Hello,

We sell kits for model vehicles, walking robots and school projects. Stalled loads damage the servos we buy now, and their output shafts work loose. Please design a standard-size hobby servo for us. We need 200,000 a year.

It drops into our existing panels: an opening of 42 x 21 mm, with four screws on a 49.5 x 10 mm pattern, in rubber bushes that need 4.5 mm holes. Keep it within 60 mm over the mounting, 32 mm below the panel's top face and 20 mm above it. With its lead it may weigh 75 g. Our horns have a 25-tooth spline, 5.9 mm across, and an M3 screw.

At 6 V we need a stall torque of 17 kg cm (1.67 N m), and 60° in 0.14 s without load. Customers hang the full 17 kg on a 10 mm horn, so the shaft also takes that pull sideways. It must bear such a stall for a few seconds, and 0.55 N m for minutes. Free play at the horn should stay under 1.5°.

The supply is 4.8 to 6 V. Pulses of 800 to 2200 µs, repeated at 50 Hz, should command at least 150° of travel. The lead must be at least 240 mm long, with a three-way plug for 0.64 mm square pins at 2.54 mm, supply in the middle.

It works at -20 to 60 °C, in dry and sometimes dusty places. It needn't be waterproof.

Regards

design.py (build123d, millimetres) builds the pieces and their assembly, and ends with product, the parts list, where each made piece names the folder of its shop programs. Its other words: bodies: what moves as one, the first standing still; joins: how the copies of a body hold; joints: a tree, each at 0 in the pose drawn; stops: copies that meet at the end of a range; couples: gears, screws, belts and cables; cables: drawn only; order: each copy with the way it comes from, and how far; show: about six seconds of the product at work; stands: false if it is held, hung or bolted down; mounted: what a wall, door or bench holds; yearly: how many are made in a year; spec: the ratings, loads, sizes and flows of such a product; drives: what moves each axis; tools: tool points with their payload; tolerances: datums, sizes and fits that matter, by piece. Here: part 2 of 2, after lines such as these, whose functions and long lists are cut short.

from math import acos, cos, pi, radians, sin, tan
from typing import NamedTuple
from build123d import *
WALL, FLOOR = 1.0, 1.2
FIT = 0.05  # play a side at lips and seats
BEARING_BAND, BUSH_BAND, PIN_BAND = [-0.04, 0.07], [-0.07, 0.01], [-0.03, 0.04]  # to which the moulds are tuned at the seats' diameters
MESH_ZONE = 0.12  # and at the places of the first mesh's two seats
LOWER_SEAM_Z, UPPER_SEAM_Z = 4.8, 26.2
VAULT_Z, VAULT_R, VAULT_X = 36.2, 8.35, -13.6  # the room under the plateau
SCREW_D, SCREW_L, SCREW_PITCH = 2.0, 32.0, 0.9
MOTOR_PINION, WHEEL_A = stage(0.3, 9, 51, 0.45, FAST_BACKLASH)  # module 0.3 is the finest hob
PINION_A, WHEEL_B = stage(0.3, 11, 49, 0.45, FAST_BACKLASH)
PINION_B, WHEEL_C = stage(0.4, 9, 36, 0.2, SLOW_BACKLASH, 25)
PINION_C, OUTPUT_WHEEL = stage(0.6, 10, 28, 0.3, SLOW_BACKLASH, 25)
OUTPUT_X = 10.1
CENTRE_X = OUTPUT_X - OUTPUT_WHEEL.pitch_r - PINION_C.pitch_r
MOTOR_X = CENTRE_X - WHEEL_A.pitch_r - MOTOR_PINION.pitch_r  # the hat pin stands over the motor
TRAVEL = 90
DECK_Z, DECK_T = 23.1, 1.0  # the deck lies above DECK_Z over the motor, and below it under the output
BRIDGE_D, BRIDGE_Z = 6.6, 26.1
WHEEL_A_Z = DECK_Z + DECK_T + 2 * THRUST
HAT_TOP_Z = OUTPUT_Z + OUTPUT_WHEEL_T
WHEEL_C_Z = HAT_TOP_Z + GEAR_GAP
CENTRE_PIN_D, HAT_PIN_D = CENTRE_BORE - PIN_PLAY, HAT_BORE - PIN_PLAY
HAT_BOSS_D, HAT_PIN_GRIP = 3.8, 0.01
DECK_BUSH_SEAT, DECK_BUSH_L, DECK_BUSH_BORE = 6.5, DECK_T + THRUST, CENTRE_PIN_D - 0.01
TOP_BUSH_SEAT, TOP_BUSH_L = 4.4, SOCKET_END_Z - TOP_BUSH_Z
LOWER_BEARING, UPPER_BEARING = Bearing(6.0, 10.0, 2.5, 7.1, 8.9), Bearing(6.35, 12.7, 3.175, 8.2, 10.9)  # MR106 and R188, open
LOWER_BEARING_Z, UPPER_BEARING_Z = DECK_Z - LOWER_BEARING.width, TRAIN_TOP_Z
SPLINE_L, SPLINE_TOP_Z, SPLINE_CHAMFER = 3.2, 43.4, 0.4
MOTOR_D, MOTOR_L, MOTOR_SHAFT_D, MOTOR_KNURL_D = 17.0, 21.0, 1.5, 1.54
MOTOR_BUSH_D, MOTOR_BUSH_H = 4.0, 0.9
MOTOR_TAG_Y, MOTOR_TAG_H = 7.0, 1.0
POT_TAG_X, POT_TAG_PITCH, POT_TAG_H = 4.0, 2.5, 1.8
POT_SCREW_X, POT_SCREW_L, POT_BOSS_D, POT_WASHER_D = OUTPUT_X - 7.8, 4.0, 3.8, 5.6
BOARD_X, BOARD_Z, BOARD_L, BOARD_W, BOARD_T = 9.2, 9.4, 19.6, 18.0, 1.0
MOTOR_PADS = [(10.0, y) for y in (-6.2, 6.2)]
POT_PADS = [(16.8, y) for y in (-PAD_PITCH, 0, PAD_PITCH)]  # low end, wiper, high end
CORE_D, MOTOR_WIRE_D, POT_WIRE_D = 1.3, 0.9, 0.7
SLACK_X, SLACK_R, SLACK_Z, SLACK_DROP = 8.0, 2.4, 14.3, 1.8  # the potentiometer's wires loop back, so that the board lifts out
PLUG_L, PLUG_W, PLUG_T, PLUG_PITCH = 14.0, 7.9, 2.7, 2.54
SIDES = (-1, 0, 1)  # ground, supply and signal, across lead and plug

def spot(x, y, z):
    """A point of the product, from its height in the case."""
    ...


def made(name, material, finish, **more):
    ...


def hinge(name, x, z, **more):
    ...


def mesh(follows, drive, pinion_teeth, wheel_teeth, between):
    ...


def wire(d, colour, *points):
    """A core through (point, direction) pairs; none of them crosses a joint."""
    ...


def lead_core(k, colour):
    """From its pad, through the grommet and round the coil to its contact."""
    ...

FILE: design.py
def motor_wire(side, pad, colour):
    tag_z, bend_r = DECK_Z - MOTOR_L - MOTOR_TAG_H / 2, 5 * MOTOR_WIRE_D
    x, y = pad
    return wire(MOTOR_WIRE_D, colour, (spot(MOTOR_X, side * MOTOR_TAG_Y, tag_z), (1, 0, 0)), (spot(x - bend_r, y, tag_z), (1, 0, 0)),
                (spot(x, y, tag_z + bend_r), (0, 0, 1)), (spot(x, y, BOARD_Z), (0, 0, 1)))


def pot_wire(k, colour):
    """From its tag round a loop of slack to its pad."""
    tag_y, low_z = k * POT_TAG_PITCH, SLACK_Z - SLACK_DROP
    x, y = POT_PADS[k + 1]
    bend_r, fall = 3 * POT_WIRE_D, SLACK_DROP / (pi * SLACK_R)
    return wire(POT_WIRE_D, colour, (spot(OUTPUT_X + POT_TAG_X, tag_y, SLACK_Z), (-1, 0, 0)), (spot(SLACK_X, tag_y, SLACK_Z), (-1, 0, 0)),
                (spot(SLACK_X - SLACK_R, tag_y + SLACK_R, SLACK_Z - SLACK_DROP / 2), (0, 1, -fall)), (spot(SLACK_X, tag_y + 2 * SLACK_R, low_z), (1, 0, 0)),
                (spot(x - bend_r, y, low_z), (1, 0, 0)), (spot(x, y, low_z - bend_r), (0, 0, -1)))


def put(*copies, way=1, travel=20):
    """A step of the assembly, from above (1) or from below (-1)."""
    return {"put": list(copies), "from": [0, 0, way], "travel": travel}


def seats(origin_z, *rows):
    """The bands on a case's drawing, from (x, diameter, height in the case, bands) of each seat."""
    return [{"at": [x, 0, z - origin_z], "d": d, **bands} for x, d, z, bands in rows]


def compound_gear(letter, way):
    """The knurl closes the pinion's bore, so that bore is sized last, after pressing."""
    return {"group": f"gear {letter}", "steps": [{"put": [f"Wheel {letter}-1"]}, put(f"Pinion {letter}-1", way=way, travel=6)]}


STALL_TORQUE, HORN_R = 1.67, 10.0  # N m at 6 V: 17 kg on a horn of 1 cm
MOTOR = "brushed DC motor 17 x 21, knurled 1.5 shaft, 10 nF suppressor, 6 V, 22000 rpm at 0.2 A, stall 8.5 mN m at 3.7 A"
POTENTIOMETER = "servo potentiometer 5k linear, 12 mm round, 220 degrees"
MR106, R188 = "ball bearing MR106 6x10x2.5", "ball bearing R188 open 6.35x12.7x3.175"
CASE = ("PA6-GF30", "black plastic")
BRASS = ("brass C360", "brass")
PINION_STEEL = ("alloy steel 42CrMo4", "blackened steel")  # 30 HRC as sold: such fine bores can't be ground after a quench
PIN_STEEL = ("bearing steel 100Cr6", "steel")
MID_DECK_Z = DECK_Z + DECK_T / 2

product = {
    "name": "1501MG analog servo",
    "yearly": 200000,
    "pieces": {
        **made("Top case", *CASE), **made("Middle case", *CASE), **made("Bottom cover", *CASE),
        **made("Output gear", *BRASS), **made("Motor pinion", *BRASS),
        **made("Wheel A", *BRASS), **made("Wheel B", *BRASS), **made("Wheel C", *PINION_STEEL),
        **made("Deck bush", *BRASS), **made("Top bush", *BRASS),
        **made("Pinion A", *PINION_STEEL), **made("Pinion B", *PINION_STEEL), **made("Pinion C", *PINION_STEEL),
        **made("Centre pin", *PIN_STEEL), **made("Hat pin", *PIN_STEEL), **made("Stop pin", *PIN_STEEL),
        **made("Potentiometer key", "PA6", "white plastic"),
        **made("Grommet", "rubber NBR", "black rubber"),
        **made("Label", "PET", "#b9bcc4 plastic"),
        **made("Control board", "FR4", "green plastic"),
        "Motor": {"bought": MOTOR, "material": "steel DC01", "finish": "zinc steel", "grams": 13},
        "Motor rotor": {"bought": MOTOR, "material": "steel C45", "finish": "copper", "grams": 7},
        "Potentiometer": {"bought": POTENTIOMETER, "material": "PBT-GF30", "finish": "dark grey plastic", "grams": 1.2},
        "Potentiometer shaft": {"bought": POTENTIOMETER, "material": "brass C360", "finish": "brass", "grams": 0.3},
        "Bearing inner ring": {"bought": MR106, "material": "bearing steel 100Cr6", "finish": "steel", "grams": 0.2},
        "Bearing outer ring": {"bought": MR106, "material": "bearing steel 100Cr6", "finish": "steel", "grams": 0.4},
        "Upper bearing inner ring": {"bought": R188, "material": "bearing steel 100Cr6", "finish": "steel", "grams": 0.5},
        "Upper bearing outer ring": {"bought": R188, "material": "bearing steel 100Cr6", "finish": "steel", "grams": 1.1},
        "Case screw": {"bought": "TAPPING 2x32", "finish": "blackened steel"},
        "Potentiometer screw": {"bought": "washer-head screw for plastics 2 x 4, flat end, cross recess", "material": "cold-heading steel C10C", "finish": "zinc steel", "grams": 0.25,
                                "threads": [{"male": True, "d": SCREW_D, "pitch": -SCREW_PITCH, "from": [0, 0, 0], "to": [0, 0, -POT_SCREW_L]}]},
        "Plug housing": {"bought": "JR servo plug housing, 3 ways at 2.54", "material": "PBT-GF30", "finish": "black plastic", "grams": 0.25},
        "Plug contact": {"bought": "crimp socket contact for 0.64 pins, 3.5 A", "material": "phosphor bronze", "finish": "gold", "grams": 0.07},
    },
    "bodies": {
        "case": ["Middle case-1"],
        "output": ["Output gear-1", "Stop pin-1", "Potentiometer key-1", "Potentiometer shaft-1", "Bearing inner ring-1", "Upper bearing inner ring-1"],
        "gear C": ["Wheel C-1", "Pinion C-1"],
        "gear B": ["Wheel B-1", "Pinion B-1"],
        "gear A": ["Wheel A-1", "Pinion A-1"],
        "rotor": ["Motor rotor-1", "Motor pinion-1"],
    },
    "joins": [
        *[[f"Pinion {letter}-1", f"Wheel {letter}-1", "press"] for letter in "ABC"],  # on a knurl; the bore is sized after pressing
        ["Motor pinion-1", "Motor rotor-1", "press"],  # on a knurl
        ["Stop pin-1", "Output gear-1", "press"],
        ["Potentiometer key-1", "Output gear-1", "press"],  # on beads, in an oblong pocket
        ["Potentiometer key-1", "Potentiometer shaft-1", "press"],  # on beads, across the flats
        ["Bearing outer ring-1", "Middle case-1", "press"],  # on beads, against a shoulder
        ["Upper bearing outer ring-1", "Top case-1", "press"],  # likewise; the shaft's hubs, between the inner rings, keep both in
        ["Deck bush-1", "Middle case-1", "press"],  # on a knurl
        ["Top bush-1", "Top case-1", "press"],  # on a knurl
        ["Centre pin-1", "Deck bush-1", "press"],
        ["Hat pin-1", "Middle case-1", "press"],
        ["Motor-1", "Middle case-1", "glue"],
        ["Label-1", "Top case-1", "glue"],
        *[[f"Plug contact-{n}", "Plug housing-1", "snap"] for n in (1, 2, 3)],
    ],
    "tolerances": {
        "Middle case": {"features": seats(
            LOWER_SEAM_Z,
            (OUTPUT_X, LOWER_BEARING.d, DECK_Z - DECK_T, {"size": BEARING_BAND}),
            (CENTRE_X, DECK_BUSH_SEAT, MID_DECK_Z, {"size": BUSH_BAND, "position": MESH_ZONE}),
            (MOTOR_X, MOTOR_BUSH_D + FIT / 2, MID_DECK_Z, {"position": MESH_ZONE}),
            (MOTOR_X, HAT_PIN_D - HAT_PIN_GRIP, BRIDGE_Z + FLOOR, {"size": PIN_BAND}))},
        "Top case": {"features": seats(
            UPPER_SEAM_Z,
            (OUTPUT_X, UPPER_BEARING.d, VAULT_Z, {"size": BEARING_BAND}),
            (CENTRE_X, TOP_BUSH_SEAT, VAULT_Z, {"size": BUSH_BAND}),
            (MOTOR_X, HAT_PIN_D, VAULT_Z, {"size": PIN_BAND}))},
    },
    "joints": [
        hinge("output", OUTPUT_X, UPPER_BEARING_Z, range=[-TRAVEL, TRAVEL]),  # from stop to stop; pulses command about 165 degrees of it
        hinge("gear C", CENTRE_X, WHEEL_C_Z),
        hinge("gear B", MOTOR_X, HAT_TOP_Z),
        hinge("gear A", CENTRE_X, WHEEL_A_Z),
        hinge("rotor", MOTOR_X, DECK_Z),
    ],
    "stops": [{"joint": "output", "at": end, "between": ["Stop pin-1", "Middle case-1"]} for end in (-TRAVEL, TRAVEL)],
    "couples": [
        mesh("gear C", "output", PINION_C, OUTPUT_WHEEL, ["Pinion C-1", "Output gear-1"]),
        mesh("gear B", "gear C", PINION_B, WHEEL_C, ["Pinion B-1", "Wheel C-1"]),
        mesh("gear A", "gear B", PINION_A, WHEEL_B, ["Pinion A-1", "Wheel B-1"]),
        mesh("rotor", "gear A", MOTOR_PINION, WHEEL_A, ["Motor pinion-1", "Wheel A-1"]),
    ],
    # 8.5 mN m x 282.7 x 70% gives the stall torque, and a third of it may last (1.3 A); 22000 rpm, less 3% for the train's friction, gives 60 degrees in 0.133 s.
    "drives": [{"joint": "output", "by": ["Motor-1", "Motor rotor-1"], "rated": 0.55, "peak": STALL_TORQUE, "speed": 450, "brake": False}],
    "tools": [{"on": "Output gear-1", "at": spot(OUTPUT_X + HORN_R, 0, SPLINE_TOP_Z - SPLINE_L / 2), "payload_kg": 17}],
    "stands": False, "mounted": ["Top case-1"],  # at work it is screwed down by its ears
    # Rail VCC: 4.8 to 6 V from the receiver through the plug's middle contact, red core, back by the brown one; 0.3 A running, 3.7 A stalled.
    # Rail +3V3: 3 mA from the regulator U3, for the potentiometer, the timing and the gates U1.
    # Command: 800 to 2200 us pulses on the orange core, to U1.
    # Motor: H-bridge Q1 to Q4 (20 A), by the red and the black wire. Potentiometer: the comparator U2, by three thin wires.
    # Overload: a shunt, a timer and a latch turn Q1 to Q4 off after 5 s above a mean of 1.5 A, until the supply is cut.
    # It has no brake, fan, fuse or stop button: cutting the supply stops it. It bears a stall for seconds only.
    "cables": [
        *[lead_core(k, colour) for k, colour in zip(SIDES, ("#5a2416", "#c4200e", "#e8690f"))],
        *[motor_wire(*lead) for lead in zip((-1, 1), MOTOR_PADS, ("red", "black"))],
        *[pot_wire(k, colour) for k, colour in zip(SIDES, ("blue", "white", "red"))],
    ],
    "order": [
        {"put": ["Middle case-1"]},
        put("Deck bush-1"),
        put("Hat pin-1"),
        put("Bearing inner ring-1", "Bearing outer ring-1"),  # pressed by its outer ring
        put("Potentiometer-1", "Potentiometer shaft-1", way=-1, travel=35),
        put("Potentiometer screw-1", way=-1),
        {"group": "motor", "steps": [{"put": ["Motor-1", "Motor rotor-1"]}, put("Motor pinion-1", travel=5)]},
        put("@motor", way=-1, travel=30),
        compound_gear("A", 1),
        {"put": ["@gear A"], "path": [[1.2, 0, 0], [0, 0, 12]]},  # slid in under the bridge
        put("Centre pin-1"),
        compound_gear("B", 1),
        put("@gear B"),
        {"group": "output", "steps": [{"put": ["Output gear-1"]}, put("Stop pin-1", way=-1), put("Potentiometer key-1", way=-1)]},
        put("@output"),
        compound_gear("C", -1),
        put("@gear C"),
        {"group": "top", "steps": [{"put": ["Top case-1"]}, put("Top bush-1", way=-1), put("Upper bearing inner ring-1", "Upper bearing outer ring-1", way=-1)]},
        put("@top"),  # teeth and pins are first greased with lithium grease with PTFE, NLGI 2
        # The wires are soldered on first. With the board hanging on them, the potentiometer is turned until 1500 us gives neutral, and its screw tightened.
        put("Control board-1", way=-1),
        put("Grommet-1", way=-1),
        put("Bottom cover-1", way=-1),
        put(*[f"Case screw-{n}" for n in (1, 2, 3, 4)], way=-1, travel=35),
        put("Label-1"),
        put("Plug housing-1"),
        {"put": [f"Plug contact-{n}" for n in (1, 2, 3)], "from": [-1, 0, 0], "travel": PLUG_L},
    ],
    "show": [
        {"move": {"output": TRAVEL}, "seconds": 1.2},
        {"move": {"output": -TRAVEL}, "seconds": 2},
        {"move": {"output": TRAVEL / 2}, "seconds": 1.2},
        {"move": {"output": -TRAVEL / 2}, "seconds": 0.9},
        {"move": {"output": 0}, "seconds": 0.7},
    ],
    # The 63 g leave out the lead, about 4 g.
    "spec": {"grams": 63, "volts": 6, "watts": 22, "loads": [
        {"joint": "output", "newton_metres": STALL_TORQUE},
        {"on": "Output gear-1", "newtons": 1000 * STALL_TORQUE / HORN_R, "way": [0, 1, 0], "at": spot(OUTPUT_X, 0, SPLINE_TOP_Z - SPLINE_L / 2)}]},
}
